Our customers check stamped parts, gaskets and circuit boards with a microscope and a hand-cranked table, and they can't keep up. I want an automatic vision measuring machine of the gantry type: the operator lays parts loose on the stage, a camera measures them with light from above and from below, and the program runs by itself. Travel is 500 mm side to side, 600 mm front to back and 210 mm up and down. It must focus on the top of parts 180 mm tall and carry 30 kg spread over the stage. I'd like at least 400 mm/s across the stage and 80 mm/s in height, with positions read to 1 µm or finer. Some customers will add a touch probe or laser of up to 1 kg on a 14 mm shank.

It goes into inspection rooms at 18 to 22 °C, often next to a workshop with running machines. It has to pass a door 1.25 m wide and 2.1 m high, be no longer than 1.75 m and weigh under 1.7 t. People load it standing, so put the stage 750 to 950 mm above the floor. Supply is a 220 V, 10 A socket, with about 1,000 W drawn. The computer stands on its own desk and connects by network cable. No loose cables outside, and no openings that swallow small parts. After an emergency stop the optics must not drop, and nothing may restart by itself. It travels by truck, so everything that moves must lock.

We'll build 60 a year. We're a small builder of measuring machines: that number won't pay for moulds or press tools, and two fitters with a crane have to put each one together.

## Design

**What moves and what stays**

The parts lie loose, and that settles the first question: does the gantry stand still over a moving table, or does it travel over a fixed stage? A table would fit, since its 865 mm of length plus 600 mm of travel makes 1,465 mm. But with a friction of 0.2 on glass, a loose part slips above 0.2 × 9.81 = 2 m/s². I want nearly twice that, so the work stays still and the gantry moves. The camera head runs across it and carries the focus axis.

Granite suits the base, columns and bridge beam. It is bought lapped, with threaded inserts bonded in, and needs no foundry pattern. The base is 1,380 × 950 × 230 mm, about 0.91 t by volume. It lies on three jacks, so a twisted stand can't bend it; two more jacks stand 0.3 mm short and only steady it. The welded tube stand has four rubber feet rated at 5 kN. With up to 1.5 t in all, each carries 3.7 kN, and about 0.3 kN more with the gantry at the rear.

The stage is 12 mm float glass, 600 × 815 mm, on six levelling pads and a frame of 50 mm square steel bars. The frame can't have legs in the middle, because the light from below must travel there. It stands on two posts in front and two 4 mm blades at the rear, 1,340 mm apart. Steel grows about 6 µm per metre and kelvin more than granite, so the frame outgrows the base by 8 µm/K. The blades bend and let it.

**Light that follows the lens**

A lit panel under the whole stage would be simple, but diffuse light blurs the edges of tall parts. I use a small collimated lamp that stays under the lens. A steel channel under the glass ties the columns together, so it already travels front to back. The lamp slides along it on a miniature rail.

For the sideways motion, a fourth servo would have to keep step with the saddle. Instead, two 1 mm wire ropes run from the saddle down the columns, cross the lower beam and come back to the lamp's arm. A spring stretched by 16 mm at 1.3 N/mm keeps them taut with at least 21 N. The arm and lamp weigh about 0.9 kg, and at 13 m/s² they need 12 N. In a hard stop at peak motor torque the lamp may lag for a moment, which costs nothing because no picture is taken then.

**Pushing the gantry from the middle**

Beam and columns weigh 103 kg by volume. With steel, covers and head I estimate 195 kg moving front to back, 28 kg sideways and 8 kg in height. All three axes get profile rails, ground ball screws and direct-coupled servos. Air bearings would run smoother but need clean air at every customer.

| Axis | Motor | Screw | Rated thrust | Acceleration or load |
|---|---|---|---|---|
| Y | 1.27 N·m | 20 × 10 | 720 N | 720 / 195 = 3.7 m/s² |
| X | 0.64 N·m | 16 × 10 | 360 N | 360 / 28 = 13 m/s² |
| Z | 0.32 N·m | 12 × 4 | 450 N | 9 kg with probe, 88 N |

Thrust is 2π × 0.9 × torque / lead. The accelerations leave out the inertia of screw and rotor; the motors' threefold peak torque makes up for it. At 3,000 rpm a 10 mm lead gives 500 mm/s.

One Y screw in a groove of the base does the work of two at the sides, which would need a second drive kept in step. With the head at its side limit the offset moment is 28 × 3.7 × 0.25 = 26 N·m, or about 100 N on blocks 250 mm apart. The high beam and head matter more: 94 kg × 3.7 × 0.67 m = 233 N·m, some 470 N per block. Size 20 rails take that easily.

The nut pushes the lower beam through two 1 mm spring-steel leaves in the plane of the screw. They are stiff along the travel and soft in height, so a small error in the beam's height hardly loads the nut. Floors welded into the channel keep the thrust from twisting it.

A limit sensor trips 1 mm past the end of travel, and the Y buffers stand 19 mm further on. Braking from 500 mm/s at the peak 2,160 N takes 0.5² × 195 / (2 × 2,160) = 11 mm. A 4 ms delay adds 2 mm, which leaves 6 mm for the inertia of rotor and screw. If the drive fails, the column plates hit buffers on the granite, so the crash doesn't pass through the screw.

People load an open stage, and 195 kg at 500 mm/s can crush an arm. Light curtains on all open sides must stop the drives when someone reaches in, and need their own reset in front, since every loading breaks them. Their distance has to be worked out from the stopping time, and costs floor space.

The motor encoders resolve finely enough, but a 740 mm screw grows 8 µm when it warms by 1 K. Each axis therefore has its own optical scale, read to 0.1 µm.

**Making sixty a year**

Panels, deck, hood and head cover are laser-cut sheet, bent or rolled where they need it, and welded; the hood's rounded edges are a quarter-round extrusion, bent over the shoulders. Saddle, Z slide and bearing seats are milled from 6061 plate or block, with the faces that must agree cut in one set-up. The lower beam is stress-relieved after welding, then its seats are ground. Rails, screws, motors, optics, drives and drag chains are bought.

The deck is 2 mm sheet with tube ribs beside the glass. The columns pass through two slots, closed by strips that wind onto spring rollers. Pleated bellows close the bridge.

The harness rises through a 60 mm bore in the granite and follows the axes in two drag chains. Drives, supplies and controller sit on one plate in the cabinet. The stop button first makes the drives brake. The Z drive is set to drop its brake output as soon as the slide stands, so the brake's springs grip while the motor still holds; if both let go together, the slide would sink until they grip. Half a second after the button, a relay removes the torque of all three drives and the supply of the brake. Only a reset button at the rear closes the circuit again.

**Putting it together and reaching it later**

The stand is welded and coated, then the granite is lowered and levelled. The wired electrical plate slides in from the side. Y rails and drive follow, then the columns and lower beam, lamp, stage frame and strips. The deck drops over the columns before the granite beam goes on; after that it can't. Then come the X axis, head and wiring, then the covers and glass, and last the calibration.

For greasing the Y rails, the shroud panel on each side comes off once two screws and an earth wire are undone. A loose disc in the deck opens the way to the Y motor. With its outgoing cables disconnected, the electrical plate slides out again as one unit.

**Against the brief**

- Travel 500 × 600 × 210 mm: met. The focus runs from 8 mm under the glass surface to 202 mm over it, so 180 mm parts are covered.
- 30 kg, spread: carried, but the stage sinks. Taking the glass as a beam 574 mm long between pads, 300 N bends it 0.09 mm and, with its own weight, stresses it by 1.6 MPa, where float glass bears about 8 MPa for long; the side bars add about 0.05 mm. Focus can follow, but the effect on results is to be tested. A heavy, compact part bends it more.
- Speed: met by calculation, 500 mm/s across and 100 mm/s in height.
- Reading to 1 µm: met, 0.1 µm.
- Probe: 14 mm socket with two set screws, and thrust to spare. The socket sits 298 mm up inside the sleeve, so a probe needs a long extension; its repeatability is to be tested. All 14 plugs of the controller are taken, so an input and a cable for it must still be added.
- Size: met without the light curtains, 1,102 × 1,572 × 1,895 mm; with them it is to be checked against the door and the 1.75 m. Stage height: met, 850 mm.
- Mass: 1,400 to 1,500 kg by estimate, to be weighed.
- Power: motors and supplies add up to 850 W nominal, about 1,000 W with losses; to be measured.
- Network and hidden cables: met. Two sockets at the rear serve controller and camera, and the wiring runs inside.
- Openings: missed for thin parts. Strips close the slots to 1 mm, but 1.5 mm stays open round the glass and 5 mm under the gantry's hood, or 8 mm where it passes over the strips. Soft lips on the deck must close the gaps at strips and glass, and brushes down to the strips the one under the hood, slanted towards the glass because the slots start 2.5 mm outside the hood's inner walls; whether the lips shake the glass or hold the strips back is to be tested.
- Emergency stop: met by calculation. From 100 mm/s the slide stops in 0.1 × 9 / (450 − 88) = 2.5 ms, and somewhat later with rotor and screw. That leaves the brake over 0.4 s to grip before the torque goes, and spring brakes of this size need less than 0.1 s. In a power cut torque and brake supply still go at the same moment; how far the slide sinks then is to be tested. Nothing restarts before the reset button is pressed; that the program then waits for a new start is to be tested.
- Transport: missed so far, though the axes lock by calculation. Two straps lock Y, the brake locks Z, and two 12 mm pins with M8 studs lock saddle and lamp, with the head in the middle and the gantry at the front. In service the pins stand on the rear stop blocks. One goes up through the beam's cover into the saddle, 31 mm above it. A jolt of twice the saddle's 28 kg is 550 N, or 17 N·m at that distance. A plain M6 screw would bend, with 1,600 MPa in its core. The pin leans on the edge of its shoulder and pulls its stud with 17 / 0.006 = 2,800 N, which is 92 MPa. The other pin hangs from the stage's front bar and stands in a notch of the lamp's arm, since the spring alone gives way above 21 / 0.9 = 23 m/s². The same jolt puts 1,900 N on each strap, 26 MPa beside its hole; the screw for its second end isn't in the model yet. The Z brake gets 3 × 8 × 9.81 = 235 N, or 0.15 N·m, about half of what such brakes hold. Only weight holds the granite base, the glass and the loose disc in the deck down: the base needs clamps to the stand, and glass and disc must travel packed apart.
- Room at 18 to 22 °C: missed so far. 2 K lengthen the granite under the Y scale by about 0.6 × 6 × 2 = 7 µm. The controller must correct this, and needs a temperature sensor and an input for it, which aren't drawn yet.
- Workshop vibration: to be tested on the rubber feet.
- 60 a year without moulds or press tools: met. Assembly by two fitters is to be tried on the first machine.

Two weak spots remain. The single Y scale lies up to 335 mm sideways from the lens, so one arcsecond of yaw costs 1.6 µm; it is measured along the travel at calibration, and the controller's error map takes out what repeats. And the steel lower beam grows about 5 µm/K more than the granite between the rails, which strains the guides as the room warms; the load on the blocks has to be worked out.

Five needs are still missed: nothing keeps arms out of the gantry's way, thin parts can slip inside, the granite isn't tied down for the truck, a probe can't be wired, and nothing measures the temperature. The light curtains, lips, brushes, clamps, second strap screws, probe wiring and temperature sensor are not yet in the model that follows, and it can't be released without them.

design.py (build123d, millimetres) builds the pieces and their assembly, and ends with product, the parts list, where each made piece names the folder of its shop programs. Part 1 of 5:

FILE: design.py
"""Moving-gantry vision measuring machine, travel 500 x 600 x 210 mm."""

import math
from collections import defaultdict, namedtuple
from contextlib import contextmanager
from dataclasses import dataclass
from functools import cache

from build123d import *


UP, DOWN, RIGHT, LEFT, BACK, FRONT = (0, 0, 1), (0, 0, -1), (1, 0, 0), (-1, 0, 0), (0, 1, 0), (0, -1, 0)
SIDES = (-1, 1)
CUT = Mode.SUBTRACT

# ISO metric fasteners, by thread size
PITCH = {3: 0.5, 4: 0.7, 5: 0.8, 6: 1, 8: 1.25, 10: 1.5, 20: 2.5, 24: 3}
CLEAR = {3: 3.4, 4: 4.5, 5: 5.5, 6: 6.6, 8: 9, 10: 11, 20: 22}
SINK = {3: 6.5, 4: 7.5, 5: 9.5, 6: 11, 8: 14, 10: 17.5}
CAP_HEAD = {3: (5.5, 2.5), 4: (7, 3), 5: (8.5, 4), 6: (10, 5), 8: (13, 6), 10: (16, 8)}  # head, key
BUTTON_HEAD = {3: (5.7, 2), 4: (7.6, 2.5), 5: (9.5, 3), 6: (10.5, 4)}  # head, key
FLATS = {3: 5.5, 4: 7, 20: 30, 22: 27, 24: 36}
TAP_DEPTH = {3: 10, 4: 14, 5: 15, 6: 16, 8: 22, 10: 28}
DOWEL, DOWEL_LENGTH, DOWEL_DEPTH, DOWEL_TIGHT, DOWEL_SLIP = 6, 20, 11, 5.98, 6.02
BUSH_SLOT = 2  # of two dowel bushes in granite, one is slotted towards the other
FLOATING = {4: 5.5, 5: 6.6, 6: 8}  # screw holes that take up the scatter of a weldment
FLANGE_HEAD = (13.6, 1.2)  # ISO 7380-2 M6
LEAD_IN = 0.5

# Cabinet and feet
CABINET_X, CABINET_Y, CABINET_LOW, CABINET_TOP = 510, 745, 100, 529  # half sizes, inside the panels
PANEL, PANEL_CORNER, PANEL_RETURN, PANEL_LIP, SEAM = 1.5, 20, 35, 14, 0.5
PANEL_SCREW_Z = (127, 500)
STIFFENER, STIFFENER_LENGTH, END_STIFFENERS, SIDE_STIFFENERS = 40, 410, (-130, 130), (-620, 0, 620)
FOOT_X, FOOT_Y, FOOT_PAD, FOOT_SOLE, FOOT_DAMPER, FOOT_THREAD, FOOT_HEIGHT = 455, 690, 95, 18, 18, 24, 150
FOOT_TREAD, FOOT_BAND = 2, 3
FOOT_DISC, FOOT_DISC_HEIGHT, FOOT_FLATS, FOOT_FLATS_Z = 70, 8, 19, (42, 58)
STOP_AT, STOP_COLLAR, STOP_BUTTON, STOP_DEPTH, PANEL_HOLE = (214, 382), 56, 30, 20, 22.5  # IEC 60947-5-1 hole
SWITCH_AT, SWITCH_SIZE, SWITCH_DEPTH, SWITCH_SCREWS = (343, 386), 94, 32, 60
SWITCH_BROW, SWITCH_CHEEK, SWITCH_SEAM = 22, 8, 1

# Stand
LEG, RAIL_WIDTH, TUBE_WALL, TUBE_CORNER = 80, 50, 4, 8
STAND_LOW, STAND_TOP, LOW_RAIL, FOOT_PLATE, LEG_CAP = 105, 350, 30, 25, 3
POST_WIDTH, POST_DEPTH, POST_X, POST_Y = 40, 20, 392, 405
POST_CAP, POST_CAP_REACH, DECK_LUG, LUG_CORNER = 5, 35, 10, 3
SHROUD_LUG, SHROUD_LUG_DEPTH, SHROUD_GAP = 4, 10, 2
TAB, TAB_DEPTH, TAB_SCREW = 6, 14, (12, -8.5)
RAIL_X, RAIL_Y = (half - POST_DEPTH - RAIL_WIDTH / 2 for half in (CABINET_X, CABINET_Y))
BEARER_Y, JACK_X, JACK_THREAD = 390, 300, 20
JACK_BOSS, JACK_BOSS_HEIGHT, JACK_PAD, JACK_PAD_HEIGHT, JACK_RECESS, JACK_RECESS_DEPTH, JACK_HEAD = 50, 25, 70, 11, 35, 3, 12.5
JACK_POCKET, JACK_POCKET_DEPTH, STEADY_GAP = 71, 4, 0.3

# Shroud, deck and stage
DECK_X, DECK_Y, DECK_Z, DECK = 530, 765, 850, 2
SHROUD_LOW, BEVEL_OUT, BEVEL_HIGH = 530, 21, 88
BEVEL_BEND = 25  # the shallow creases are rolled
SHROUD_BEND, SHROUD_FLANGE = 4, 40  # flange under the deck
COLUMN_X, SLOT_WIDTH, SLOT_Y, SLOT_CORNER = 432, 100, (-665, 690), 42
GLASS_X, GLASS_Y, GLASS, GLASS_GAP = 300, (-650, 165), 12, 1.5
CAP_Y, CAP, CAP_LEDGE = 570, 180, 10
RIB_WIDTH, RIB_HEIGHT, RIB_WALL, RIB_CORNER, RIB_X, RIB_LENGTH = 20, 40, 3, 5, 350, 1440  # under the deck
DECK_BAR_WIDTH, DECK_BAR, DECK_BAR_Y = 30, 10, (-705, 220, 440)
STAGE_BAR, STAGE_BAR_HEIGHT, STAGE_POST, STAGE_POST_X, BLADE, GLASS_AIR = 50, 50, 50, 310, 4, 4
PAD, PAD_PLAY, PAD_HEIGHT, PAD_X, PAD_Y, PAD_LOCK_DEPTH = 16, 0.2, 8, 287, (-560, -240, 80), 25
GLASS_STOP, GLASS_STOP_WIDTH, GLASS_STOP_SPAN, GLASS_STOP_Y = 10, 40, (-48, 12), (-500, 0)
STOP_PAD, STOP_CUSHION, STOP_PAD_SIZE = 3, 3.5, (30, 6)
STAGE_TOP = DECK_Z - GLASS - GLASS_AIR
STRIP_WIDTH, STRIP, STRIP_TOP = 112, 1, 847
ROLLER, ROLLER_LENGTH, ROLLER_Y, ROLLER_Z, ROLLER_ROOM, ROLLER_SPARE = 25, 116, 702, 825, 46, 100  # a full roll is 40 across
TRACK, TRACK_HEIGHT, TRACK_X, TRACK_Y, TRACK_BEARER, TRACK_BEARER_DEPTH = 10, 40, 50, 678, 20, 40
STRIP_BAR, STRIP_BAR_HEIGHT, STRIP_BAR_OUT = 14, 8, 57
TRACK_LOW = STRIP_TOP - STRIP - TRACK_HEIGHT
BRACKET = 2

# Granite
BASE_X, BASE_Y, BASE_LOW, BASE_TOP = 475, 690, 410, 640
GROOVE_WIDTH, GROOVE_DEPTH, GROOVE_FRONT = 130, 22, -370
HARNESS_BORE, HARNESS_AT, MOTOR_BORE_AT = 60, (-250, 150), (-110, 570)
GANTRY_Y, COLUMN_WIDTH, COLUMN_DEPTH = -80, 86, 140
BEAM_FRONT, BEAM_BACK, BEAM_LOW, BEAM_TOP, BEAM_BOLT_GRIP = -100, -10, 1192, 1442, 100
GRANITE_DENSITY = 3.07e-3

# Gantry under the deck
PLATE_INNER, PLATE_LENGTH, PLATE_LOW, PLATE_TOP = 330, 330, 670, 690
TIE_X, TIE_WIDTH, TIE_LENGTH = 358, 50, 180
CHANNEL_X, CHANNEL_WIDTH, CHANNEL_HEIGHT, CHANNEL_WALL, CHANNEL_SKIM, CHANNEL_TOP = 385, 240, 45, 9, 0.5, 738
CHANNEL_SEATS = [(xs, (-100, 100)) for xs in ((-CHANNEL_X, -325), (-65, 105), (325, CHANNEL_X))]  # ground under the web
CHANNEL_FLOOR, CHANNEL_FLOOR_LENGTH, CHANNEL_FLOOR_X = 4, 200, 215
WEB = CHANNEL_WALL - CHANNEL_SKIM
TIE_HEIGHT = CHANNEL_TOP - WEB - PLATE_TOP
LEAF, LEAF_WIDTH, LEAF_SPAN, LEAF_LANE, LEAF_GAP = 1, 24, 70, 48, 3
LEAF_BLOCK_SPAN, LEAF_BLOCK_ARCH, READ_BLOCK_LENGTH, READ_BLOCK_WIDTH = (-20, 50), 35, 40, 30
STOP_BLOCK_WIDTH, STOP_BLOCK_DEPTH, STOP_BLOCK_GRIP = 70, 40, 39
LOCK, LOCK_WIDTH, LOCK_ON_BLOCK, LOCK_ON_PLATE = 5, 24, 28, 10  # shipping locks
SHIPPING_PIN, SHIPPING_PIN_LENGTH, SHIPPING_PIN_STUD, SHIPPING_PIN_FLATS, SHIPPING_PIN_PLAY, ARM_TONGUE = 12, 50, 14, 10, 1, 26
LAMP_RAIL_Y, LAMP_RAIL_LENGTH, ARM_CRANK, ARM_WIDTH, ARM, ARM_TAIL = -185, 600, 75, 60, 8, 37
ARM_GRIP, ARM_EYE, ARM_EYE_Y = 6.5, 12, -45  # the lead of the backlight passes through the eye
LAMP, LAMP_LENGTH, LAMP_NECK, LAMP_SCREWS = 50, 65, 30, 40

# Follower ropes
ROPE, PULLEY_X, PULLEY_TOP_Z = 1, 440, 1230
PULLEY_PITCH, PULLEY, PULLEY_WIDTH, ROPE_GROOVE, PULLEY_LIP, PULLEY_SEAT = 30, 34, 8, 1.5, 16, 19.05  # a 626 bearing is bonded in
SPACER, SPACER_BORE, SPACER_LENGTH = 9.5, 6.2, 3
ROPE_POST, ROPE_POST_NECK, ROPE_POST_HEIGHT, ROPE_POST_STUD, ROPE_POST_GROOVES, ROPE_POST_HOLE = 9, 6, 17, 8, (5, 14), 3
ROPE_EYE, FERRULE, FERRULE_LENGTH = 14, 4, 8
SPRING, SPRING_WIRE, SPRING_FREE, SPRING_FITTED = 9, 1, 36, 52  # over the eyes; it pulls with 25 N
ROPE_Y = (-156, -165)

# Gantry covers
SKIN = 2
HOOD_X, HOOD_FRONT, HOOD_BACK, HOOD_LOW, HOOD_TOP, HOOD_SHOULDER, HOOD_EDGE = 500, -200, 42, 855, 1500, 70, 10
ARCH_X, ARCH_TOP, WINDOW_LOW, WINDOW_TOP, WINDOW_CORNER = 385, 1190, 1265, 1405, 18
HOOD_SCREW_X, TRAY_SCREW_X, HOOD_SCREW_Z = 415, 279, 1213
BULGE_WIDTH, BULGE_LENGTH, BULGE_TOP, BULGE_SLOPE = 98, 130, 1178, 45
BELLOWS_X, BELLOWS_HEIGHT, BELLOWS_DEPTH, BELLOWS_CLOTH, PLEATS = 388, 154, 17, 0.8, 20
FRAME_WIDTH, FRAME_DEPTH, FRAME_SCREWS = 14, 16, 57
STANDOFF, STANDOFF_STUD = 12, 10

# Head
HEAD_X, HEAD_WIDTH, HEAD_FRONT, HEAD_BACK, HEAD_LOW, HEAD_TOP = -30, 220, -530, -205, 1182, 1895
HEAD_CORNER, HEAD_CROWN, HEAD_TAIL = 30, 390, -18
LENS_Y, SLEEVE_WIDTH, SLEEVE_DEPTH, SLEEVE_CORNER, SLEEVE_LOW, SLEEVE_HEIGHT = -440, 190, 150, 35, 1080, 338
SLEEVE_SEAM, SLEEVE_SCREW = -27, (17, 11)
STRAP, STRAP_FOOT, STRAP_BACK, STRAP_SCREW = 3, 16, -2, (-12, 320)
HEAD_FLOOR, SLEEVE_GAP = 3, 3
LUG_WIDTH, LUG_LENGTH, LUG, LUG_HOLES, NOSE_LUG = 20, 40, 6, 10, 10

# Saddle and Z unit; depths count from the face that carries the rails
SADDLE_LENGTH, SADDLE_WIDTH, SADDLE_WING, SADDLE_STEP, SADDLE_FACE, NECK_WIDTH = 200, 224, 51, 73, 77, 134
NECK_LENGTH, NECK_DEPTH, DUCT_WIDTH, DUCT_FLOOR, DUCT_RELIEF, POCKET_CORNER = 120, 73, 30, 39, 6, 9
Z_PLATE, Z_PLATE_WIDTH, Z_PLATE_SPAN, Z_SHOULDER = 20, 208, (-195, 241), 3
SLIDE_LENGTH, SLIDE_WIDTH, SLIDE_FACE = 160, 184, 62
CLAMP_HEIGHT, CLAMP_ROOT, CLAMP_WING, CLAMP_GAP, CLAMP_WINDOW, CLAMP_WINDOW_Y = 40, 104, 30, 1, (64, 32), 48
CLAMP_CAP_WIDTH, CLAMP_CAP_DEPTH, CLAMP_SCREWS, CLAMP_GRIP = 70, 28, 26, 48
PROBE_SHANK, PROBE_AT = 14, (74, 15.5)  # socket for the shank of a touch probe or laser sensor
LENS_TUBE, LENS_BODY, LENS_FRONT_Z, LENS_LENGTH, LENS_NOSE = 35, 44, 1108, 320, 24  # it focuses from 8 under the glass to 202 over it
C_MOUNT, C_MOUNT_LENGTH, CAMERA, CAMERA_LENGTH = 25.4, 4, 29, 42  # C-mount, 1 inch x 32
RING_LIGHT, RING_LIGHT_HEIGHT, RING_LIGHT_COLLAR = 120, 50, 12
NOSE_GROOVE, NOSE_GROOVE_DEPTH = 4.2, 1  # the set screws of the ring light stand in it

# Drag chains
CHAIN_HEIGHT, CHAIN_WALL, CHAIN_SIDE, CHAIN_BEND, CHAIN_LINK, CHAIN_TONGUE = 32, 3, 5, 49, 30, 20
Y_CHAIN_WIDTH, Y_CHAIN_END, X_CHAIN_WIDTH, X_CHAIN_END, X_CHAIN_Y = 50, 40, 36, 95, 20
X_CHAIN_FOOT, CHAIN_SPARE = 6, 10
SHELF, SHELF_SPAN, SHELF_DEPTH, CARRIER_WIDTH = 4, (35, 385), 48, 30

# Cable ties on bonded mounts: inside width and height of the loop, and its middle over the face
Tie = namedtuple("Tie", "width height middle")
HARNESS_TIE, HEAD_TIE, LEAD_TIE = Tie(22, 36, 30), Tie(22, 22, 13), Tie(5, 5, 6)
TIE_PAD, TIE_BAND = 19, 5
RISER_X, X_MOTOR_RUN_Z, LAMP_LEAD_Y, LAMP_LEAD_SPARE, READ_LEAD_Y = -461, 1257, (-45, -75, -125), 15, -20

# The three feeds. Each is laid out along X toward its motor, with Z away from the face under its seats
Bearing = namedtuple("Bearing", "name bore outside width")
Guide = namedtuple("Guide", "name width height pitch bolt bolt_length web block_width block_length block_height along across tap")
Servo = namedtuple("Servo", "name torque flange pilot circle bolt shaft shaft_length length grams")
BallNut = namedtuple("BallNut", "body flange circle flats length bolt")
Coupling = namedtuple("Coupling", "outside length grip bore")
Buffer = namedtuple("Buffer", "outside length thread")

GUIDE_20 = Guide("HGH20CA, preload ZA", 20, 17.5, 60, 5, 20, 9, 44, 77.5, 30, 36, 32, 6)
GUIDE_15 = Guide("HGH15CA, preload ZA", 15, 15, 60, 4, 20, 9.7, 34, 61, 28, 26, 26, 5)
GUIDE_LAMP = Guide("MGN15H", 15, 10, 40, 3, 12, 5.5, 32, 59, 16, 25, 25, 4)
NUT_SEAT, NUT_FLANGE, END_SEAT, SEAT_FOOT, SEAT_SHOULDER, SEAT_BOLT_INSET = 40, 10, 32, 18, 4, 23
SEAT_BUFFER, GANTRY_BUFFER, BUFFER_STUD, TRIP = Buffer(15, 25, 4), Buffer(20, 30, 6), 10, 1
RING_NOSE, RING_LENGTH, RING_PIN, RING_PITCH, FINE_PITCH, LOCK_NUT, LOCK_THREAD, TAIL_KEY = 4, 12, 2, 1.5, 1, 19, 20, 4
SERVO_FLANGE, SERVO_PILOT, PLUG = 8, 3, 12
ANGLE, ANGLE_LENGTH, ANGLE_FOOT, ANGLE_SCREWS, FLAG_DROP = 1.5, 40, (-6, 9), 10, 20
READ_HEAD, READ_GAP, READ_SCREWS, READ_INSET = (36, 14, 16), 1.3, 12, 22
READ_BRACKET_WIDTH, READ_BRACKET_HEIGHT, READ_BRACKET_SCREWS, READ_BRACKET_SCREW_Z = 18, 45, 4.5, 38
SCALE_WIDTH, SCALE, SCALE_SPARE = 8, 0.5, 100
SENSOR, SENSOR_TAB = (7, 13.6, 15.5), 3
SENSOR_LEAD = 5  # the outer lead leaves beside the slot, which the flag runs right through


@dataclass(frozen=True)
class Feed:
    name: str
    origin: tuple  # under the carriage at mid travel
    along: tuple
    out: tuple
    travel: float
    overrun: float  # from the end of travel to the buffer: the drive brakes from full speed within it
    at: float
    speed: float
    screw: float
    lead: float
    nut: BallNut
    servo: Servo
    coupling: Coupling
    fixed: Bearing
    floating: Bearing
    ring_thread: float
    ring_bore: float
    height: float  # of the screw over the seats' face
    width: float  # of the seats
    nut_top: float
    nut_shift: float  # of the nut and its screw from the middle of the carriage
    bolt: int
    guide: Guide
    rail_length: float
    rail_shift: float
    gauge: float  # half the distance of the rails
    stance: float  # half the distance of the blocks on one rail
    rail_face: float
    scale_lane: float
    flag_lane: float
    read_end: float  # the end face of the carriage that holds the read head
    buffer: Buffer
    buffer_sides: tuple  # on the bearing seats

    @property
    def place(self):
        return Plane(self.origin, self.along, self.out).location

    @property
    def carriage(self):
        return self.place * Pos(self.at, 0, 0)

    @property
    def stroke(self):
        """From mid travel to either buffer."""
        return self.travel / 2 + self.overrun

    @property
    def reach(self):
        """From the middle of the screw to the face of either bearing seat."""
        return self.stroke + NUT_SEAT / 2 + self.buffer.length

    def on_axis(self, x):
        """So far from the middle of the screw."""
        return Pos(self.nut_shift + x, 0, self.height)

    @property
    def bearings_end(self):
        return SEAT_SHOULDER + 2 * self.fixed.width

    @property
    def seat_length(self):
        return self.bearings_end + LOCK_THREAD + self.coupling.length - self.coupling.grip + self.servo.shaft_length

    @property
    def tail(self):
        """The screw's shoulder at the floating bearing."""
        return -self.reach - (END_SEAT - self.floating.width) / 2

    @property
    def bolt_lane(self):
        return (self.height + self.width / 2) / 2

    @property
    def sensor_at(self):
        """The flag cuts the beam just past the end of travel, and keeps it cut up to the buffer."""
        return (self.travel + ANGLE_LENGTH) / 2 + TRIP, self.flag_lane + ANGLE_FOOT[1] - ANGLE / 2

    @property
    def span(self):
        return [side * self.stroke - self.at for side in SIDES]


X_SCREW_Z, Z_MIDDLE = 1335, 1383
Z_FACE = BEAM_FRONT - SADDLE_FACE - NECK_DEPTH - Z_PLATE
FEED_Y = Feed(
    "Y", (0, GANTRY_Y + 200, BASE_TOP - GROOVE_DEPTH), BACK, UP, travel=600, overrun=20, at=-200, speed=500, screw=20, lead=10,
    nut=BallNut(36, 58, 47, 44, 48, 6), servo=Servo("AC servo motor 220 V 400 W, 17-bit encoder", 1.27, 60, 50, 70, 5, 14, 30, 120, 1300),
    coupling=Coupling(34, 36, 12, 12), fixed=Bearing("7002", 15, 32, 9), floating=Bearing("6002", 15, 32, 9), ring_thread=36, ring_bore=26,
    height=32, width=90, nut_top=64, nut_shift=-LEAF_SPAN, bolt=6, guide=GUIDE_20, rail_length=1020, rail_shift=0, gauge=COLUMN_X, stance=125,
    rail_face=GROOVE_DEPTH, scale_lane=-85, flag_lane=-375, read_end=90, buffer=GANTRY_BUFFER, buffer_sides=())
FEED_X = Feed(
    "X", (0, BEAM_FRONT, X_SCREW_Z), RIGHT, FRONT, travel=500, overrun=12, at=HEAD_X, speed=500, screw=16, lead=10,
    nut=BallNut(28, 48, 38, 40, 47, 5), servo=Servo("AC servo motor 220 V 200 W, 17-bit encoder", 0.64, 60, 50, 70, 5, 14, 30, 98, 900),
    coupling=Coupling(34, 36, 12, 10), fixed=Bearing("7001", 12, 28, 8), floating=Bearing("6000", 10, 26, 8), ring_thread=33, ring_bore=23,
    height=32, width=90, nut_top=66, nut_shift=-12, bolt=6, guide=GUIDE_15, rail_length=760, rail_shift=0, gauge=90, stance=68,
    rail_face=0, scale_lane=59, flag_lane=-65, read_end=-SADDLE_LENGTH / 2, buffer=SEAT_BUFFER, buffer_sides=SIDES)
FEED_Z = Feed(
    "Z", (HEAD_X, Z_FACE, Z_MIDDLE), UP, FRONT, travel=210, overrun=3, at=75, speed=100, screw=12, lead=4,
    nut=BallNut(24, 40, 32, 30, 40, 4), servo=Servo("AC servo motor 220 V 100 W, 17-bit encoder, 24 V spring brake", 0.32, 40, 30, 46, 4, 8, 25, 125, 750),
    coupling=Coupling(20, 26, 9, 6), fixed=Bearing("708", 8, 22, 7), floating=Bearing("608", 8, 22, 7), ring_thread=27, ring_bore=17,
    height=22, width=64, nut_top=48, nut_shift=0, bolt=4, guide=GUIDE_15, rail_length=400, rail_shift=9, gauge=72, stance=48,
    rail_face=0, scale_lane=44, flag_lane=-48, read_end=SLIDE_LENGTH / 2, buffer=SEAT_BUFFER, buffer_sides=(1,))
FEEDS = (FEED_Y, FEED_X, FEED_Z)
PULLEY_BEARING = Bearing("626", 6, 19, 6)
CLAMP_Z = Z_MIDDLE + FEED_Z.at - (SLIDE_LENGTH - CLAMP_HEIGHT) / 2
SADDLE_TOP = X_SCREW_Z + SADDLE_WIDTH / 2
SHELF_TOP = SADDLE_TOP - X_CHAIN_FOOT - CHAIN_HEIGHT - 2 * CHAIN_BEND
LEAF_TOP = FEED_Y.origin[2] + FEED_Y.height + LEAF / 2  # the leaves lie in the plane of the screw
LAMP_RAIL_Z = CHANNEL_TOP - CHANNEL_SKIM
LAMP_RAIL_SEAT = (-CHANNEL_X, CHANNEL_X), (-CHANNEL_WIDTH / 2, LAMP_RAIL_Y - GANTRY_Y + GUIDE_LAMP.width)
PULLEY_LOW_Z = LAMP_RAIL_Z + GUIDE_LAMP.block_height + ARM + ROPE_POST_GROOVES[1] - PULLEY_PITCH / 2

# Electrics: mains behind the right side panel, signals behind the left one. The wired plate slides out between the rails
Unit = namedtuple("Unit", "bought size at plugs grams finish")
TRAY_X, TRAY_Y, TRAY = 480, 370, 4
TRAY_TOP = STAND_LOW + LOW_RAIL + TRAY
PLATE_UNITS = {
    "Y servo drive": Unit("AC servo drive 220 V 400 W, 8.4 A peak, STO, built-in braking resistor", (140, 160, 45), (360, 270), 5, 900, "black plastic"),
    "X servo drive": Unit("AC servo drive 220 V 200 W, 4.8 A peak, STO", (140, 160, 45), (360, 75), 5, 850, "black plastic"),
    "Z servo drive": Unit("AC servo drive 220 V 100 W, 3 A peak, STO, brake output", (140, 160, 45), (360, -120), 5, 850, "black plastic"),
    "Motion controller": Unit("motion controller 24 V 15 W, 3 scale inputs, zoom output", (90, 280, 45), (-350, -150), 14, 900, "dark grey paint"),
    "Supply 24 V": Unit("enclosed power supply 220 V to 24 V 100 W", (97, 130, 30), (190, -120), 4, 350, "aluminium"),
    "Supply 12 V": Unit("enclosed power supply 220 V to 12 V 50 W", (82, 100, 30), (80, -120), 3, 230, "aluminium"),
    "Mains filter": Unit("mains filter 250 V 10 A", (50, 90, 35), (120, -290), 2, 250, "zinc steel"),
    "Earth block": Unit("earth terminal block PE, 16 ways", (20, 210, 35), (240, 150), 16, 160, "green plastic"),
}
DIN_AT, DIN_LENGTH, DIN_WIDTH, DIN_HEIGHT = (310, -290), 240, 35, 7.5  # EN 60715 TH35
RAIL_UNITS = {
    "Safety relay": Unit("safety relay 24 V 3 W, monitored reset, instant and 0.5 s delayed contacts", (45, 110, 85), (240, DIN_AT[1]), 9, 300, "yellow plastic"),
    "Contactor": Unit("contactor 220 V 12 A, coil 24 V, mirror contact", (45, 80, 85), (290, DIN_AT[1]), 6, 350, "light grey plastic"),
    "Terminal block": Unit("terminal block L N PE 250 V 20 A", (40, 80, 45), (338, DIN_AT[1]), 5, 120, "grey plastic"),
    "Breaker": Unit("circuit breaker 2-pole 250 V C10", (36, 84, 72), (382, DIN_AT[1]), 2, 220, "white plastic"),
}
TERMINAL, TERMINAL_HEIGHT = 12, 8
BOARD_AT, BOARD_SIZE, BOARD, BOARD_INSET, BOARD_SPACER = (-370, 120), (120, 90), 1.6, 5, 10
BOARD_PLUGS = {"supply": (-52, 14), "link": (-52, -14), "ring": (48, 0), "backlight": (5, -36)}
EARTH_AT, EARTH_LUG, EARTH_LUG_LENGTH, WASHER = (240, 320), 1, 16, 0.5
PORT_Z, FAN_X, FAN, FAN_DEPTH, FAN_SCREWS = 228, 0, 80, 25, 71.5
INLET_X, INLET_SIZE, INLET_SCREWS, SOCKET_X, RESET_X = -280, (27, 20), 40, (300, 250), 180  # IEC 60320 C14


# ---------------------------------------------------------------- features and patterns


def pm(half, middle=0):
    """The two places at that distance from the middle."""
    return middle - half, middle + half


def facing(way, xs, ys, zs):
    """Places on a grid, each with its Z along way."""
    xs, ys, zs = (v if isinstance(v, (tuple, list)) else (v,) for v in (xs, ys, zs))
    return [Plane((x, y, z), z_dir=way).location for x in xs for y in ys for z in zs]


def within(frames, places):
    """The places, repeated in each of the frames."""
    return [frame * place for frame in (frames if isinstance(frames, list) else [frames]) for place in places]


def seen_from(frame, places):
    return within(frame.inverse(), places)


def raised(places, height):
    return within(places, [Pos(0, 0, height)])


def turned_over(places):
    return within(places, [Rot(180, 0, 0)])


def slab(xs, ys, zs, mode=Mode.ADD):
    """A box between two values on each axis."""
    with Locations((min(xs), min(ys), min(zs))):
        Box(*(abs(b - a) for a, b in (xs, ys, zs)), align=Align.MIN, mode=mode)


def barrel(d, span, axis=UP, mode=Mode.ADD):
    """A cylinder on an axis through the origin."""
    with Locations(Plane(Vector(axis) * (sum(span) / 2), z_dir=axis)):
        Cylinder(d / 2, abs(span[1] - span[0]), mode=mode)


def drill(places, d, depth):
    with Locations(*places):
        Cylinder(d / 2, depth, align=(Align.CENTER, Align.CENTER, Align.MAX), mode=CUT)


def tap(places, size):
    drill(places, size, TAP_DEPTH[size])


def bolt_holes(places, size, thickness, grip=None):
    """Clearance holes in a piece that lies on the tapped places, counterbored down to the grip."""
    drill(raised(places, thickness), CLEAR[size], thickness)
    if grip:
        drill(raised(places, thickness), SINK[size], thickness - grip)


def rims(builder, d, axis=Axis.Z):
    """The round edges of one diameter, in order along the axis."""
    return builder.edges().filter_by(GeomType.CIRCLE).filter_by(lambda edge: abs(2 * edge.radius - d) < 1e-4).sort_by(axis)


def folded(plane, corners, thickness, radius):
    """Section of a bent sheet: corners run anticlockwise along its outside, radius is the outer one."""
    with BuildSketch(plane) as section:
        with BuildLine():
            FilletPolyline(*corners, radius=radius)
            offset(amount=thickness, side=Side.LEFT)
        make_face()
    return section.sketch


def across(y):
    """The upright plane at that y, seen from the front."""
    return Plane.XZ.offset(-y)


# Hole patterns of a feed, in the feed's frame unless a piece is named
def rail_holes(guide, length):
    count = int((length - 20) // guide.pitch) + 1
    return facing(UP, [(k - (count - 1) / 2) * guide.pitch for k in range(count)], 0, 0)


def block_holes(guide):
    return facing(UP, pm(guide.along / 2), pm(guide.across / 2), guide.block_height)


def rail_places(feed):
    return [Pos(feed.rail_shift, lane, feed.rail_face) for lane in pm(feed.gauge)]


def block_places(feed):
    """Seen from the carriage."""
    return [Pos(x, lane, feed.rail_face) for lane in pm(feed.gauge) for x in pm(feed.stance)]


def bolt_circle(circle, x):
    """Four holes round the screw's axis, at 45 degrees."""
    half = circle / 2 * math.cos(math.radians(45))
    return facing(RIGHT, x, pm(half), pm(half))


def motor_seat_holes(feed):
    return facing(UP, (SEAT_BOLT_INSET, feed.seat_length - SEAT_BOLT_INSET), pm(feed.bolt_lane), -feed.height)


def end_seat_holes(feed):
    return facing(UP, -SEAT_BOLT_INSET, pm(feed.bolt_lane), -feed.height)


def seat_holes(feed):
    return within(feed.on_axis(feed.reach), motor_seat_holes(feed)) + within(feed.on_axis(-feed.reach), end_seat_holes(feed))


def buffer_holes(feed, way):
    return facing(way, 0, [side * feed.bolt_lane for side in feed.buffer_sides], SEAT_FOOT / 2 - feed.height)


def nut_seat_holes(x, z):
    return facing(UP, pm(12, x), pm(25), z)


def sensor_places(feed):
    x, lane = feed.sensor_at
    return [Pos(-x, lane, feed.rail_face) * Rot(0, 0, 180), Pos(x, lane, feed.rail_face)]


def flag_place(feed):
    """Under the carriage, seen from it."""
    return Pos(0, feed.flag_lane, feed.rail_face + feed.guide.block_height)


def read_place(feed):
    """On the scale, seen from the carriage, with X out of its end face."""
    return Pos(feed.read_end, feed.scale_lane, feed.rail_face) * Rot(0, 0, 0 if feed.read_end > 0 else 180)


def bed_taps(feed):
    """Sizes and places of the threads in the piece that carries the feed."""
    return [(feed.guide.bolt, within(rail_places(feed), rail_holes(feed.guide, feed.rail_length))),
            (feed.bolt, seat_holes(feed)), (3, within(sensor_places(feed), SENSOR_HOLES))]


def servo_plugs(servo):
    """Power and encoder plug, along the motor."""
    return 0.3 * servo.length, 0.8 * servo.length


def unit_holes(unit):
    return facing(UP, 0, pm(unit.size[1] / 2 + 7), 0)


def unit_plugs(unit):
    return [(k + 0.5 - unit.plugs / 2) * unit.size[1] / unit.plugs for k in range(unit.plugs)]


SENSOR_HOLES = facing(UP, 10, pm(3.5), 0)
ANGLE_HOLES = facing(DOWN, pm(ANGLE_SCREWS), 0, 0)
READ_HEAD_HOLES = facing(UP, pm(READ_SCREWS, -READ_INSET), 0, READ_GAP + READ_HEAD[2])
READ_BRACKET_HOLES = facing(RIGHT, 0, pm(READ_BRACKET_SCREWS), READ_BRACKET_SCREW_Z)
Y_LINK_HOLES, X_LINK_HOLES = (facing(UP, -CHAIN_LINK - CHAIN_TONGUE / 2, pm(half), -CHAIN_HEIGHT / 2) for half in (Y_CHAIN_WIDTH / 2 + 7, 10))
X_DRIVER_HOLES = raised(X_LINK_HOLES, -X_CHAIN_FOOT)

# Frames of the main pieces, in the machine
HALF_TURN = Rot(0, 0, 180)
BOTH_WAYS = [Pos(), HALF_TURN]
BASE = Pos(0, 0, BASE_TOP)
DECK_UNDER = Pos(0, 0, DECK_Z - DECK)
COLUMNS = [Pos(-COLUMN_X, GANTRY_Y, PLATE_TOP), Pos(COLUMN_X, GANTRY_Y, PLATE_TOP)]
COLUMN_PLATES = [COLUMNS[0] * HALF_TURN, COLUMNS[1]]
TIE = Pos(TIE_X - COLUMN_X, 0, 0)
LOWER_BEAM = Pos(0, GANTRY_Y, CHANNEL_TOP)
Y_NUT = FEED_Y.carriage * FEED_Y.on_axis(0)
LEAF_LANES = [Pos(0, lane, -LEAF / 2) for lane in pm(LEAF_LANE)]  # on the nut seat
LEAF_BLOCK = Y_NUT * Pos(LEAF_SPAN, 0, LEAF / 2)
READ_BLOCK = FEED_Y.carriage * read_place(FEED_Y)
STOP_BLOCK_Y = FEED_Y.stroke + PLATE_LENGTH / 2 + GANTRY_BUFFER.length
STOP_BLOCKS = [Pos(x, FEED_Y.origin[1], BASE_TOP) * turn * Pos(0, -STOP_BLOCK_Y, 0) for turn in BOTH_WAYS for x in pm(COLUMN_X)]  # Y toward the gantry
LAMP_RAIL = Pos(ARM_CRANK, LAMP_RAIL_Y, LAMP_RAIL_Z)
LAMP_BLOCK = LAMP_RAIL * Pos(HEAD_X, 0, 0)
LAMP_ARM = LAMP_BLOCK * Pos(0, 0, GUIDE_LAMP.block_height)
LAMP_SEAT = Pos(-ARM_CRANK, LENS_Y - LAMP_RAIL_Y, 0)
NECK = FEED_X.carriage * Pos(0, 0, SADDLE_FACE)
LENS_CLAMP = Pos(HEAD_X, LENS_Y, CLAMP_Z)
SLEEVE = Pos(HEAD_X, LENS_Y, SLEEVE_LOW)
FLOOR = Pos(HEAD_X, LENS_Y, Z_MIDDLE + Z_PLATE_SPAN[0])
HOOD = Pos(0, 0, HOOD_LOW)
HEAD = Pos(HEAD_X, 0, HEAD_LOW)
ELECTRICS = Pos(0, 0, TRAY_TOP)
CORNERS = [Pos(x, y, 0) for x in pm(FOOT_X) for y in pm(FOOT_Y)]
END_WALLS = within(BOTH_WAYS, [Pos(0, -CABINET_Y, 0)])  # X along the wall, Y into the cabinet
SIDE_WALLS = within([Rot(0, 0, -90), Rot(0, 0, 90)], [Pos(0, -CABINET_X, 0)])
POSTS = within(END_WALLS, [Pos(x, POST_DEPTH / 2, 0) for x in pm(POST_X)]) + within(SIDE_WALLS, [Pos(x, POST_DEPTH / 2, 0) for x in pm(POST_Y)])
POST_TOP = DECK_Z - DECK - DECK_LUG
SHROUD_TOP = DECK_Z - DECK - SEAM
DECK_LUGS = within(POSTS, [Pos(POST_CAP_REACH, 0, POST_TOP)])
SHROUD_LUGS = within(POSTS, [Pos(-POST_CAP_REACH, (SHROUD_LUG_DEPTH - POST_DEPTH) / 2, DECK_Z - DECK - SHROUD_LUG)])
TABS = raised(POSTS, SHROUD_LOW + PANEL)
JACKS = [Pos(x, -BEARER_Y, 0) for x in (-JACK_X, 0, JACK_X)] + [Pos(x, BEARER_Y, 0) for x in pm(JACK_X)]
JACK_GAPS = (STEADY_GAP, 0, STEADY_GAP, 0, 0)  # the stone lies on three jacks; the other two only steady it
HARD_STOPS = [Pos(-GLASS_X, y, STAGE_TOP) * HALF_TURN for y in GLASS_STOP_Y] + [Pos(0, GLASS_Y[1], STAGE_TOP) * Rot(0, 0, 90)]  # X away from the glass
SOFT_STOPS = [Pos(GLASS_X, y, STAGE_TOP) for y in GLASS_STOP_Y] + [Pos(0, GLASS_Y[0], STAGE_TOP) * Rot(0, 0, -90)]
CROSS_BARS = [Pos(0, y, STAGE_TOP) * turn for y, turn in zip(GLASS_Y, BOTH_WAYS)]
BLADES = [Pos(x, BASE_Y, 0) for x in pm(GLASS_X)]
ROLLERS = [Pos(x, 0, ROLLER_Z) * turn * Pos(0, -ROLLER_Y, 0) for x in pm(COLUMN_X) for turn in BOTH_WAYS]
STRIP_FACES = within(BOTH_WAYS, [Pos(0, -COLUMN_DEPTH / 2, STRIP_TOP - STRIP - STRIP_BAR_HEIGHT - PLATE_TOP)])  # on a column
Y_CHAIN = Pos(HARNESS_AT[0], Y_CHAIN_END - FEED_Y.at, BASE_TOP + CHAIN_HEIGHT / 2) * Rot(0, 0, 90)
X_CHAIN = Pos(X_CHAIN_END, X_CHAIN_Y, SHELF_TOP + CHAIN_HEIGHT / 2)
Y_CHAIN_MOVING = Y_CHAIN * Pos(FEED_Y.at, 0, 2 * CHAIN_BEND)
X_CHAIN_MOVING = X_CHAIN * Pos(FEED_X.at, 0, 2 * CHAIN_BEND) * Rot(180, 0, 0)
CARRIER = Pos(HEAD_X + X_CHAIN_END - CHAIN_LINK - CHAIN_TONGUE / 2, 0, SADDLE_TOP)
CHAIN_SHELF = Pos(0, BEAM_BACK, SHELF_TOP)
LUG_X = (HEAD_WIDTH - LUG_WIDTH) / 2 - SKIN
TOP_LUGS = [Pos(x, Z_FACE + Z_PLATE / 2 + LUG_HOLES, Z_MIDDLE + Z_PLATE_SPAN[1]) for x in pm(LUG_X, HEAD_X)]
LOW_LUGS = [Pos(x, HEAD_BACK - SKIN - LUG_LENGTH / 2, Z_MIDDLE + Z_PLATE_SPAN[0]) for x in pm(LUG_X, HEAD_X)]
NOSE = Pos(HEAD_X, HEAD_FRONT + SKIN + NOSE_LUG / 2, Z_MIDDLE + Z_PLATE_SPAN[0])

# Hole patterns that two pieces share, each in the frame named beside it
TAB_HOLE = facing(DOWN, TAB_SCREW[0], TAB_SCREW[1] - POST_DEPTH / 2, 0)  # shroud tab
COLUMN_FOOT_HOLES, COLUMN_FOOT_DOWELS = facing(DOWN, pm(24), pm(45), 0), facing(UP, 0, pm(55), 0)  # column
COLUMN_HEAD_DOWEL = facing(UP, 0, (BEAM_FRONT + BEAM_BACK) / 2 - GANTRY_Y, BEAM_LOW - PLATE_TOP)  # column
COLUMN_HEAD_HOLES = [Pos(x, 0, 0) * COLUMN_HEAD_DOWEL[0] for x in pm(22)]  # column
COLUMN_PULLEY_HOLES = facing(FRONT, pm(PULLEY_X - COLUMN_X), -COLUMN_DEPTH / 2, PULLEY_LOW_Z - PLATE_TOP)  # column
TIE_HOLES, TIE_DOWELS, TIE_TOP_DOWELS = facing(UP, pm(14), pm(35), 0), facing(UP, 0, pm(70), 0), facing(UP, 0, pm(55), TIE_HEIGHT)  # connecting block
LEAF_HOLES = facing(UP, pm(12), 0, 0)  # either end of a leaf
LEAF_BLOCK_HEIGHT = CHANNEL_TOP - WEB - LEAF_TOP
LEAF_BLOCK_DOWELS = facing(UP, sum(LEAF_BLOCK_SPAN) / 2, pm(LEAF_LANE), LEAF_BLOCK_HEIGHT)  # leaf block
LEAF_BLOCK_HOLES = within([Pos(x, 0, 0) for x in pm(20)], LEAF_BLOCK_DOWELS)  # leaf block
LEAF_FOOT_HOLES = within([Pos(0, lane, 0) for lane in pm(LEAF_LANE)], turned_over(LEAF_HOLES))  # leaf block
READ_BLOCK_HOLES = facing(UP, pm(10, -READ_BLOCK_LENGTH / 2), 0, CHANNEL_TOP - WEB - BASE_TOP)  # read head block
STOP_BLOCK_HOLES = facing(UP, pm(18), -STOP_BLOCK_DEPTH / 2, 0)  # stop block, as are the next two
STOP_BUFFER_HOLE = facing(BACK, 0, 0, (PLATE_LOW + PLATE_TOP) / 2 - BASE_TOP)
STOP_LOCK_HOLE = facing(UP, 0, -LOCK_ON_BLOCK, PLATE_TOP - BASE_TOP)
LAMP_STOPS = facing(UP, pm((LAMP_RAIL_LENGTH + DOWEL) / 2 + 1), 0, 0)  # lamp rail
STRIP_BRACKET_HOLES = facing(FRONT, 0, 0, (-38, -20))  # strip bracket
STRIP_BAR_HOLES = facing(DOWN, pm(8), 0, 0)  # strip bar
ROLLER_HOLES = facing(LEFT, -ROLLER_LENGTH / 2, 0, 0) + facing(RIGHT, ROLLER_LENGTH / 2, 0, 0)  # roller
ROLLER_BRACKET_HOLES = facing(FRONT, pm(22), ROLLER_Y - BASE_Y, BASE_TOP - 30 - ROLLER_Z)  # roller
TRACK_BEARER_HOLES = facing(FRONT, pm(22), ROLLER_Y - BASE_Y, TRACK_LOW - TRACK_BEARER / 2 - ROLLER_Z)  # roller
TRACK_HOLES = facing(DOWN, pm(TRACK_X), ROLLER_Y - TRACK_Y + 15, TRACK_LOW - ROLLER_Z)  # roller
STAGE_POST_HOLES = facing(UP, pm(STAGE_POST_X), GLASS_Y[0], BASE_TOP)  # machine, as is the next
PAD_LOCK_HOLES = [facing((-side, 0, 0), side * (GLASS_X - STAGE_BAR / 2), PAD_Y, STAGE_TOP - PAD_LOCK_DEPTH) for side in SIDES]
BLADE_FOOT_HOLES, BLADE_HEAD_HOLES = (facing(BACK, pm(12), 0, z) for z in (BASE_TOP - 30, STAGE_TOP - STAGE_BAR_HEIGHT / 2))  # stage blade
GLASS_STOP_HOLES = facing(RIGHT, STAGE_BAR / 2, pm(10), -34)  # glass stop
STAGE_JOINT = pm(14)  # bolts in the end of a cross bar
LAMP_LOCK_HOLE = facing(DOWN, 0, 10, -STAGE_BAR_HEIGHT)  # cross bar; for transport, the lamp's shipping pin goes in here
LAMP_HOLES = facing(UP, pm(LAMP_SCREWS / 2), 0, 0)  # backlight
ARM_ROPE_POSTS = [Pos(20, ROPE_Y[0] - LAMP_RAIL_Y, ARM), Pos(-20, ROPE_Y[1] - LAMP_RAIL_Y, ARM)]  # lamp arm
SADDLE_ROPE_POSTS = [Pos(x, PULLEY_TOP_Z + PULLEY_PITCH / 2 - X_SCREW_Z, SADDLE_WING) for x in pm(20)]  # saddle
SADDLE_EYES = [FEED_X.carriage * post * Pos(0, 0, z) * turn for post, z, turn in zip(SADDLE_ROPE_POSTS, ROPE_POST_GROOVES, (HALF_TURN, Pos()))]  # machine; X along the rope
ARM_EYE_PLACE, SPRING_PLACE = (LAMP_ARM * post * Pos(0, 0, ROPE_POST_GROOVES[1]) * turn for post, turn in zip(ARM_ROPE_POSTS, BOTH_WAYS))  # machine
LAMP_EYES = [ARM_EYE_PLACE, SPRING_PLACE * Pos(SPRING_FITTED - SPRING / 2 - SPRING_WIRE + ROPE_POST_NECK / 2, 0, 0) * Rot(90, 0, 0)]  # machine
NECK_HOLES, NECK_DOWELS, NECK_TOP_DOWELS = facing(UP, pm(28), pm(57), 0), facing(UP, pm(50), 0, 0), facing(UP, pm(50), 20, NECK_DEPTH)  # head spacer
SADDLE_LOCK_HOLE = facing(FRONT, 0, -SADDLE_WIDTH / 2, (GUIDE_15.block_height + SADDLE_WING) / 2)  # saddle; for transport, a shipping pin through the beam tray goes in here
SADDLE_FRAME_HOLES = facing(UP, pm((NECK_LENGTH + FRAME_WIDTH) / 2), pm(FRAME_SCREWS), SADDLE_FACE)  # saddle
CARRIER_HOLES = facing(UP, pm(8), BEAM_FRONT - 40, 0)  # chain carrier
CLAMP_BACK = Z_FACE - SLIDE_FACE - LENS_Y
CLAMP_ROOT_HOLES, CLAMP_DOWELS = facing(FRONT, pm(44), CLAMP_BACK, pm(10)), facing(BACK, pm(20), CLAMP_BACK, 0)  # lens clamp
CLAMP_CAP_HOLES = facing(FRONT, pm(CLAMP_SCREWS), CLAMP_GAP / 2, 0)  # lens clamp
SLEEVE_HOLES = [place for side in SIDES for place in facing((side, 0, 0), side * (SLEEVE_WIDTH / 2 - SKIN), CLAMP_WING / 2, pm(13))]  # lens clamp
STRAP_HOLES = [place for side in SIDES for y, z in (SLEEVE_SCREW, STRAP_SCREW) for place in facing((side, 0, 0), side * (SLEEVE_WIDTH / 2 - SKIN), y, z)]  # sleeve
PROBE_HOLES = facing(FRONT, PROBE_AT[0], CLAMP_GAP / 2, pm(10))  # lens clamp
RING_LIGHT_HOLES = within([Rot(0, 0, angle) for angle in (0, 120, 240)], facing(FRONT, 0, -LENS_TUBE / 2 - 8, -RING_LIGHT_COLLAR / 2))  # ring light
FLOOR_HOLES = facing(DOWN, pm(50, HEAD_X) + pm(92, HEAD_X), Z_FACE + Z_PLATE / 2, Z_MIDDLE + Z_PLATE_SPAN[0])  # machine
LUG_PIN_HOLE, LUG_SCREW_HOLE = facing(UP, 0, -LUG_HOLES, 0), facing(DOWN, 0, LUG_HOLES, 0)  # cover lug
HOOD_FRONT_HOLES = facing(FRONT, pm(HOOD_SCREW_X), BEAM_FRONT, HOOD_SCREW_Z)  # machine, as are the next six
HOOD_REAR_HOLES = facing(BACK, pm(HOOD_SCREW_X), BEAM_BACK, (HOOD_SCREW_Z, X_SCREW_Z - 35))
TRAY_FRONT_HOLES = facing(FRONT, pm(TRAY_SCREW_X), BEAM_FRONT, HOOD_SCREW_Z)
TRAY_UNDER_HOLES = facing(DOWN, pm(TRAY_SCREW_X), BEAM_BACK - 25, BEAM_LOW)
BELLOWS_HOLES = facing(FRONT, pm(BELLOWS_X + FRAME_WIDTH / 2), BEAM_FRONT, pm(FRAME_SCREWS, X_SCREW_Z))
TOP_PULLEY_HOLES = facing(FRONT, pm(PULLEY_X), BEAM_FRONT, PULLEY_TOP_Z)
SHELF_HOLES = facing(BACK, (SHELF_SPAN[0] + 60, SHELF_SPAN[1] - 60), BEAM_BACK, SHELF_TOP - 24)
ELECTRICS_HOLES = facing(UP, pm(RAIL_X), pm(300), STAND_LOW + LOW_RAIL)  # machine
DIN_HOLES = facing(UP, pm(DIN_LENGTH / 2 - 10), 0, 0)  # DIN rail
BOARD_HOLES = facing(UP, pm(BOARD_SIZE[0] / 2 - BOARD_INSET), pm(BOARD_SIZE[1] / 2 - BOARD_INSET), 0)  # light board
FAN_HOLES = facing(UP, pm(FAN_SCREWS / 2), pm(FAN_SCREWS / 2), -PANEL)  # fan
INLET_HOLES = facing(UP, pm(INLET_SCREWS / 2), 0, -PANEL)  # mains inlet
SWITCH_HOLES = facing(DOWN, 0, pm(SWITCH_SCREWS / 2), 0)  # mains switch


def on_panel(x, z):
    """A place on the outside of an end panel, in its wall's frame."""
    return Plane((x, -PANEL, z), RIGHT, FRONT).location


FRONT_EARTH, REAR_EARTH = on_panel(SWITCH_AT[0] - 30, SWITCH_AT[1]), on_panel(INLET_X + 95, PORT_Z)  # earth screws
PANEL_EARTHS = [wall * place * Rot(0, 180, 0) * Pos(0, 0, PANEL) for wall, place in zip(END_WALLS, (FRONT_EARTH, REAR_EARTH))]
PLATE_EARTH = ELECTRICS * Pos(*EARTH_AT) * HALF_TURN
STAND_EARTH = Pos(RAIL_X, -TRAY_Y - 100, STAND_LOW + LOW_RAIL) * HALF_TURN
SIDE_EARTH = Pos(60, (PANEL_LIP + PANEL) / 2, CABINET_LOW + PANEL)  # on the lip of a side panel
HOOD_EARTH = Plane((-ARCH_X, HOOD_BACK - SKIN, WINDOW_TOP), LEFT, FRONT).location
SHROUD_EARTH = Pos(60, TAB_SCREW[1], SHROUD_LOW + PANEL)  # on the lower flange of a shroud panel
DECK_EARTH = Plane((MOTOR_BORE_AT[0] - 15, DECK_BAR_Y[-1], DECK_Z - DECK - DECK_BAR), BACK, DOWN).location
TRAY_EARTH = Plane((60 - ARCH_X, (BEAM_BACK + HOOD_BACK) / 2, ARCH_TOP + SKIN), LEFT, UP).location
HEAD_EARTH = Plane((TOP_LUGS[1] * LUG_SCREW_HOLE[0]).position, BACK, DOWN).location

BASE_INSERTS = [(size, within(FEED_Y.place, places)) for size, places in bed_taps(FEED_Y)] + [
    (10, STAGE_POST_HOLES + within(BLADES, BLADE_FOOT_HOLES) + within(STOP_BLOCKS, STOP_BLOCK_HOLES)),
    (6, within(ROLLERS, ROLLER_BRACKET_HOLES)), (4, within(Y_CHAIN, Y_LINK_HOLES))]
BASE_INSERTS = [(size, seen_from(BASE, places)) for size, places in BASE_INSERTS]
COLUMN_INSERTS = [(10, COLUMN_FOOT_HOLES + COLUMN_HEAD_HOLES), (6, COLUMN_PULLEY_HOLES), (5, within(STRIP_FACES, STRIP_BRACKET_HOLES))]
BEAM_INSERTS = bed_taps(FEED_X) + [(6, seen_from(
    FEED_X.place, HOOD_FRONT_HOLES + HOOD_REAR_HOLES + TRAY_FRONT_HOLES + TRAY_UNDER_HOLES + BELLOWS_HOLES + TOP_PULLEY_HOLES + SHELF_HOLES))]

LEG_LENGTH = STAND_TOP - CABINET_LOW - FOOT_PLATE
POST_LENGTH = POST_TOP - POST_CAP - STAND_LOW
STAGE_POST_HEIGHT = STAGE_TOP - STAGE_BAR_HEIGHT - BASE_TOP
LONG_STANDOFF, SHORT_STANDOFF = BEAM_FRONT - HOOD_FRONT - SKIN, HOOD_BACK - SKIN - BEAM_BACK
HOOD_HEIGHT, HEAD_HEIGHT = HOOD_TOP - HOOD_LOW, HEAD_TOP - HEAD_LOW


# ---------------------------------------------------------------- stand


def box_tube(plane, width, height, wall=TUBE_WALL, corner=TUBE_CORNER):
    with BuildSketch(plane) as section:
        RectangleRounded(width, height, corner)
        RectangleRounded(width - 2 * wall, height - 2 * wall, corner - wall, mode=CUT)
    return section.sketch


def make_leg():
    with BuildPart() as leg:
        extrude(box_tube(Plane.XY, LEG, LEG), LEG_LENGTH)
    return leg.part

def make_upper_long_rail():
    with BuildPart() as rail:
        extrude(box_tube(Plane.XZ, RAIL_WIDTH, LEG), FOOT_Y - LEG / 2, both=True)
        drill(facing(UP, 0, 0, LEG / 2), CLEAR[5], TUBE_WALL)  # vent for welding
    return rail.part


def make_lower_long_rail():
    with BuildPart() as rail:
        extrude(box_tube(Plane.XZ, RAIL_WIDTH, LOW_RAIL), FOOT_Y - LEG / 2, both=True)
        drill(seen_from(Pos(RAIL_X, 0, STAND_LOW + LOW_RAIL / 2), [*ELECTRICS_HOLES[2:], STAND_EARTH]), 4, TUBE_WALL)
    return rail.part


def make_cross_rail(height):
    with BuildPart() as rail:
        extrude(box_tube(Plane.YZ, RAIL_WIDTH, height), FOOT_X - LEG / 2, both=True)
        drill(facing(UP, 0, 0, height / 2), CLEAR[5], TUBE_WALL)  # vent for welding
    return rail.part


def make_bearer():
    with BuildPart() as bearer:
        extrude(box_tube(Plane.YZ, LEG, LEG), RAIL_X - RAIL_WIDTH / 2, both=True)
        drill(facing(UP, (-JACK_X, 0, JACK_X), 0, LEG / 2), CLEAR[JACK_THREAD], TUBE_WALL)
    return bearer.part


def make_post():
    with BuildPart() as post:
        slab(pm(POST_WIDTH / 2), pm(POST_DEPTH / 2), (0, POST_LENGTH))
        tap(facing(FRONT, 0, -POST_DEPTH / 2, [z - STAND_LOW for z in PANEL_SCREW_Z]), 6)
    return post.part


def make_post_cap():
    """Its wing carries the deck."""
    with BuildPart() as cap:
        slab((-POST_WIDTH / 2, POST_CAP_REACH + POST_WIDTH / 2), pm(POST_DEPTH / 2), (-POST_CAP, 0))
        fillet(cap.edges().filter_by(Axis.Z), LUG_CORNER)
        drill([Pos(POST_CAP_REACH, 0, 0)], FLOATING[6], POST_CAP)
    return cap.part


def make_deck_lug():
    with BuildPart() as lug:
        slab(pm(POST_WIDTH / 2), pm(POST_DEPTH / 2), (0, DECK_LUG))
        fillet(lug.edges().filter_by(Axis.Z), LUG_CORNER)
        barrel(6, (0, DECK_LUG), mode=CUT)
    return lug.part


def make_shroud_lug():
    """Hangs under the deck; a window in the shroud's upper flange is lifted over it."""
    with BuildPart() as lug:
        slab(pm(POST_WIDTH / 2), pm(SHROUD_LUG_DEPTH / 2), (0, SHROUD_LUG))
        fillet(lug.edges().filter_by(Axis.Z), LUG_CORNER)
    return lug.part


def make_shroud_tab():
    with BuildPart() as tab:
        slab(pm(POST_WIDTH / 2), (-POST_DEPTH / 2 - TAB_DEPTH, -POST_DEPTH / 2), (0, TAB))
        fillet(tab.edges().filter_by(Axis.Z).group_by(Axis.Y)[0], LUG_CORNER)
        drill(TAB_HOLE, 5, TAB)
    return tab.part


def make_foot_plate():
    with BuildPart() as plate:
        with BuildSketch():
            RectangleRounded(LEG, LEG, TUBE_CORNER)
            Circle(FOOT_THREAD / 2, mode=CUT)
        extrude(amount=FOOT_PLATE)
    return plate.part


def make_leg_cap():
    with BuildPart() as cap:
        with BuildSketch():
            RectangleRounded(LEG - TUBE_WALL, LEG - TUBE_WALL, TUBE_CORNER - TUBE_WALL / 2)
        extrude(amount=LEG_CAP)
    return cap.part


def make_floor_pan():
    with BuildPart() as pan:
        with BuildSketch():
            Rectangle(2 * RAIL_X, 2 * RAIL_Y)
            with Locations(*CORNERS):
                Rectangle(LEG + 10, LEG + 10, mode=CUT)
            with Locations((0, -520)), GridLocations(20, 0, 16, 1):  # air inlet
                SlotOverall(80, 6, rotation=90, mode=CUT)
        extrude(amount=-PANEL)
    return pan.part


def make_jack_boss():
    with BuildPart() as boss:
        barrel(JACK_BOSS, (0, JACK_BOSS_HEIGHT))
        chamfer(rims(boss, JACK_BOSS)[-1], LEAD_IN)
        barrel(JACK_THREAD, (0, JACK_BOSS_HEIGHT), mode=CUT)
    return boss.part


def make_jack_pad():
    with BuildPart() as pad:
        barrel(JACK_PAD, (0, JACK_PAD_HEIGHT))
        drill(facing(UP, 0, 0, JACK_PAD_HEIGHT), JACK_RECESS, JACK_RECESS_DEPTH)  # takes the head of the jack bolt
        chamfer([rims(pad, JACK_PAD)[-1], rims(pad, JACK_RECESS)[-1]], LEAD_IN)
    return pad.part


# ---------------------------------------------------------------- cabinet, shroud and deck


def end_panel_sheet():
    """Front and rear panel wrap round the cabinet's corners."""
    x, y = CABINET_X + PANEL, PANEL_RETURN
    extrude(folded(Plane.XY.offset(CABINET_LOW), [(-x, y), (-x, -PANEL), (x, -PANEL), (x, y)], PANEL, PANEL_CORNER), CABINET_TOP - CABINET_LOW, UP)
    drill(facing(FRONT, pm(POST_X), -PANEL, PANEL_SCREW_Z), FLOATING[6], PANEL)


def make_front_panel():
    with BuildPart() as panel:
        end_panel_sheet()
        drill([on_panel(*STOP_AT), on_panel(*SWITCH_AT)], PANEL_HOLE, PANEL)
        bolt_holes(within(on_panel(*SWITCH_AT), SWITCH_HOLES), 4, PANEL)
        drill([FRONT_EARTH], CLEAR[4], PANEL)
    return panel.part


def make_rear_panel():
    with BuildPart() as panel:
        end_panel_sheet()
        drill([on_panel(x, PORT_Z) for x in (*SOCKET_X, RESET_X)], PANEL_HOLE, PANEL)
        bolt_holes(within(on_panel(FAN_X, PORT_Z), FAN_HOLES), 4, PANEL)
        bolt_holes(within(on_panel(INLET_X, PORT_Z), INLET_HOLES), 3, PANEL)
        drill([REAR_EARTH], CLEAR[4], PANEL)
        with BuildSketch(across(0)):
            with Locations((FAN_X, PORT_Z)), GridLocations(0, 9, 1, 7):
                SlotOverall(62, 5)
            with Locations((INLET_X, PORT_Z)):
                RectangleRounded(INLET_SIZE[0] + 1, INLET_SIZE[1] + 1, 1)
        extrude(amount=PANEL, mode=CUT)
    return panel.part


def make_side_panel():
    with BuildPart() as panel:
        corners = [(-PANEL, CABINET_TOP), (-PANEL, CABINET_LOW), (PANEL_LIP, CABINET_LOW)]
        extrude(folded(Plane.YZ, corners, PANEL, 2 * PANEL), CABINET_Y - PANEL_RETURN - SEAM, both=True)
        drill(facing(FRONT, pm(POST_Y), -PANEL, PANEL_SCREW_Z), FLOATING[6], PANEL)
        drill([SIDE_EARTH], CLEAR[4], PANEL)
    return panel.part


def make_panel_stiffener():  # bears on both rails of the stand
    half = STIFFENER / 2
    with BuildPart() as stiffener:
        extrude(folded(Plane.XY, [(-half, POST_DEPTH), (-half, 0), (half, 0), (half, POST_DEPTH)], PANEL, 2 * PANEL), STIFFENER_LENGTH, UP)
    return stiffener.part


def shroud_faces(half):
    """The inner faces of one side of the shroud, between its mitres; z = 0 is its top."""
    edge = CABINET_X - DECK_X + PANEL
    top, low = -PANEL, SHROUD_LOW - SHROUD_TOP + PANEL
    corners = [(edge + SHROUD_FLANGE - PANEL, top), (edge - SEAM, top), (edge - BEVEL_OUT, DECK_Z - BEVEL_HIGH - SHROUD_TOP),
               (edge - BEVEL_OUT, low - PANEL + BEVEL_HIGH), (edge - SEAM, low), (-SHROUD_GAP, low)]
    with BuildPart() as room:
        with BuildSketch(Plane.YZ) as section:
            Polygon(*corners, align=None)
            fillet(section.vertices().group_by(Axis.X)[1], SHROUD_BEND)
            fillet(section.vertices().group_by(Axis.X)[0], BEVEL_BEND)
        extrude(amount=2 * half, both=True)
        for side in SIDES:
            split(bisect_by=Plane((side * (half - SEAM / 2), 0, 0), z_dir=(-side, -1, 0)))
    return room.faces().filter_by(lambda face: abs(face.normal_at().X) < 0.1 and face.normal_at().Y < 0.9)
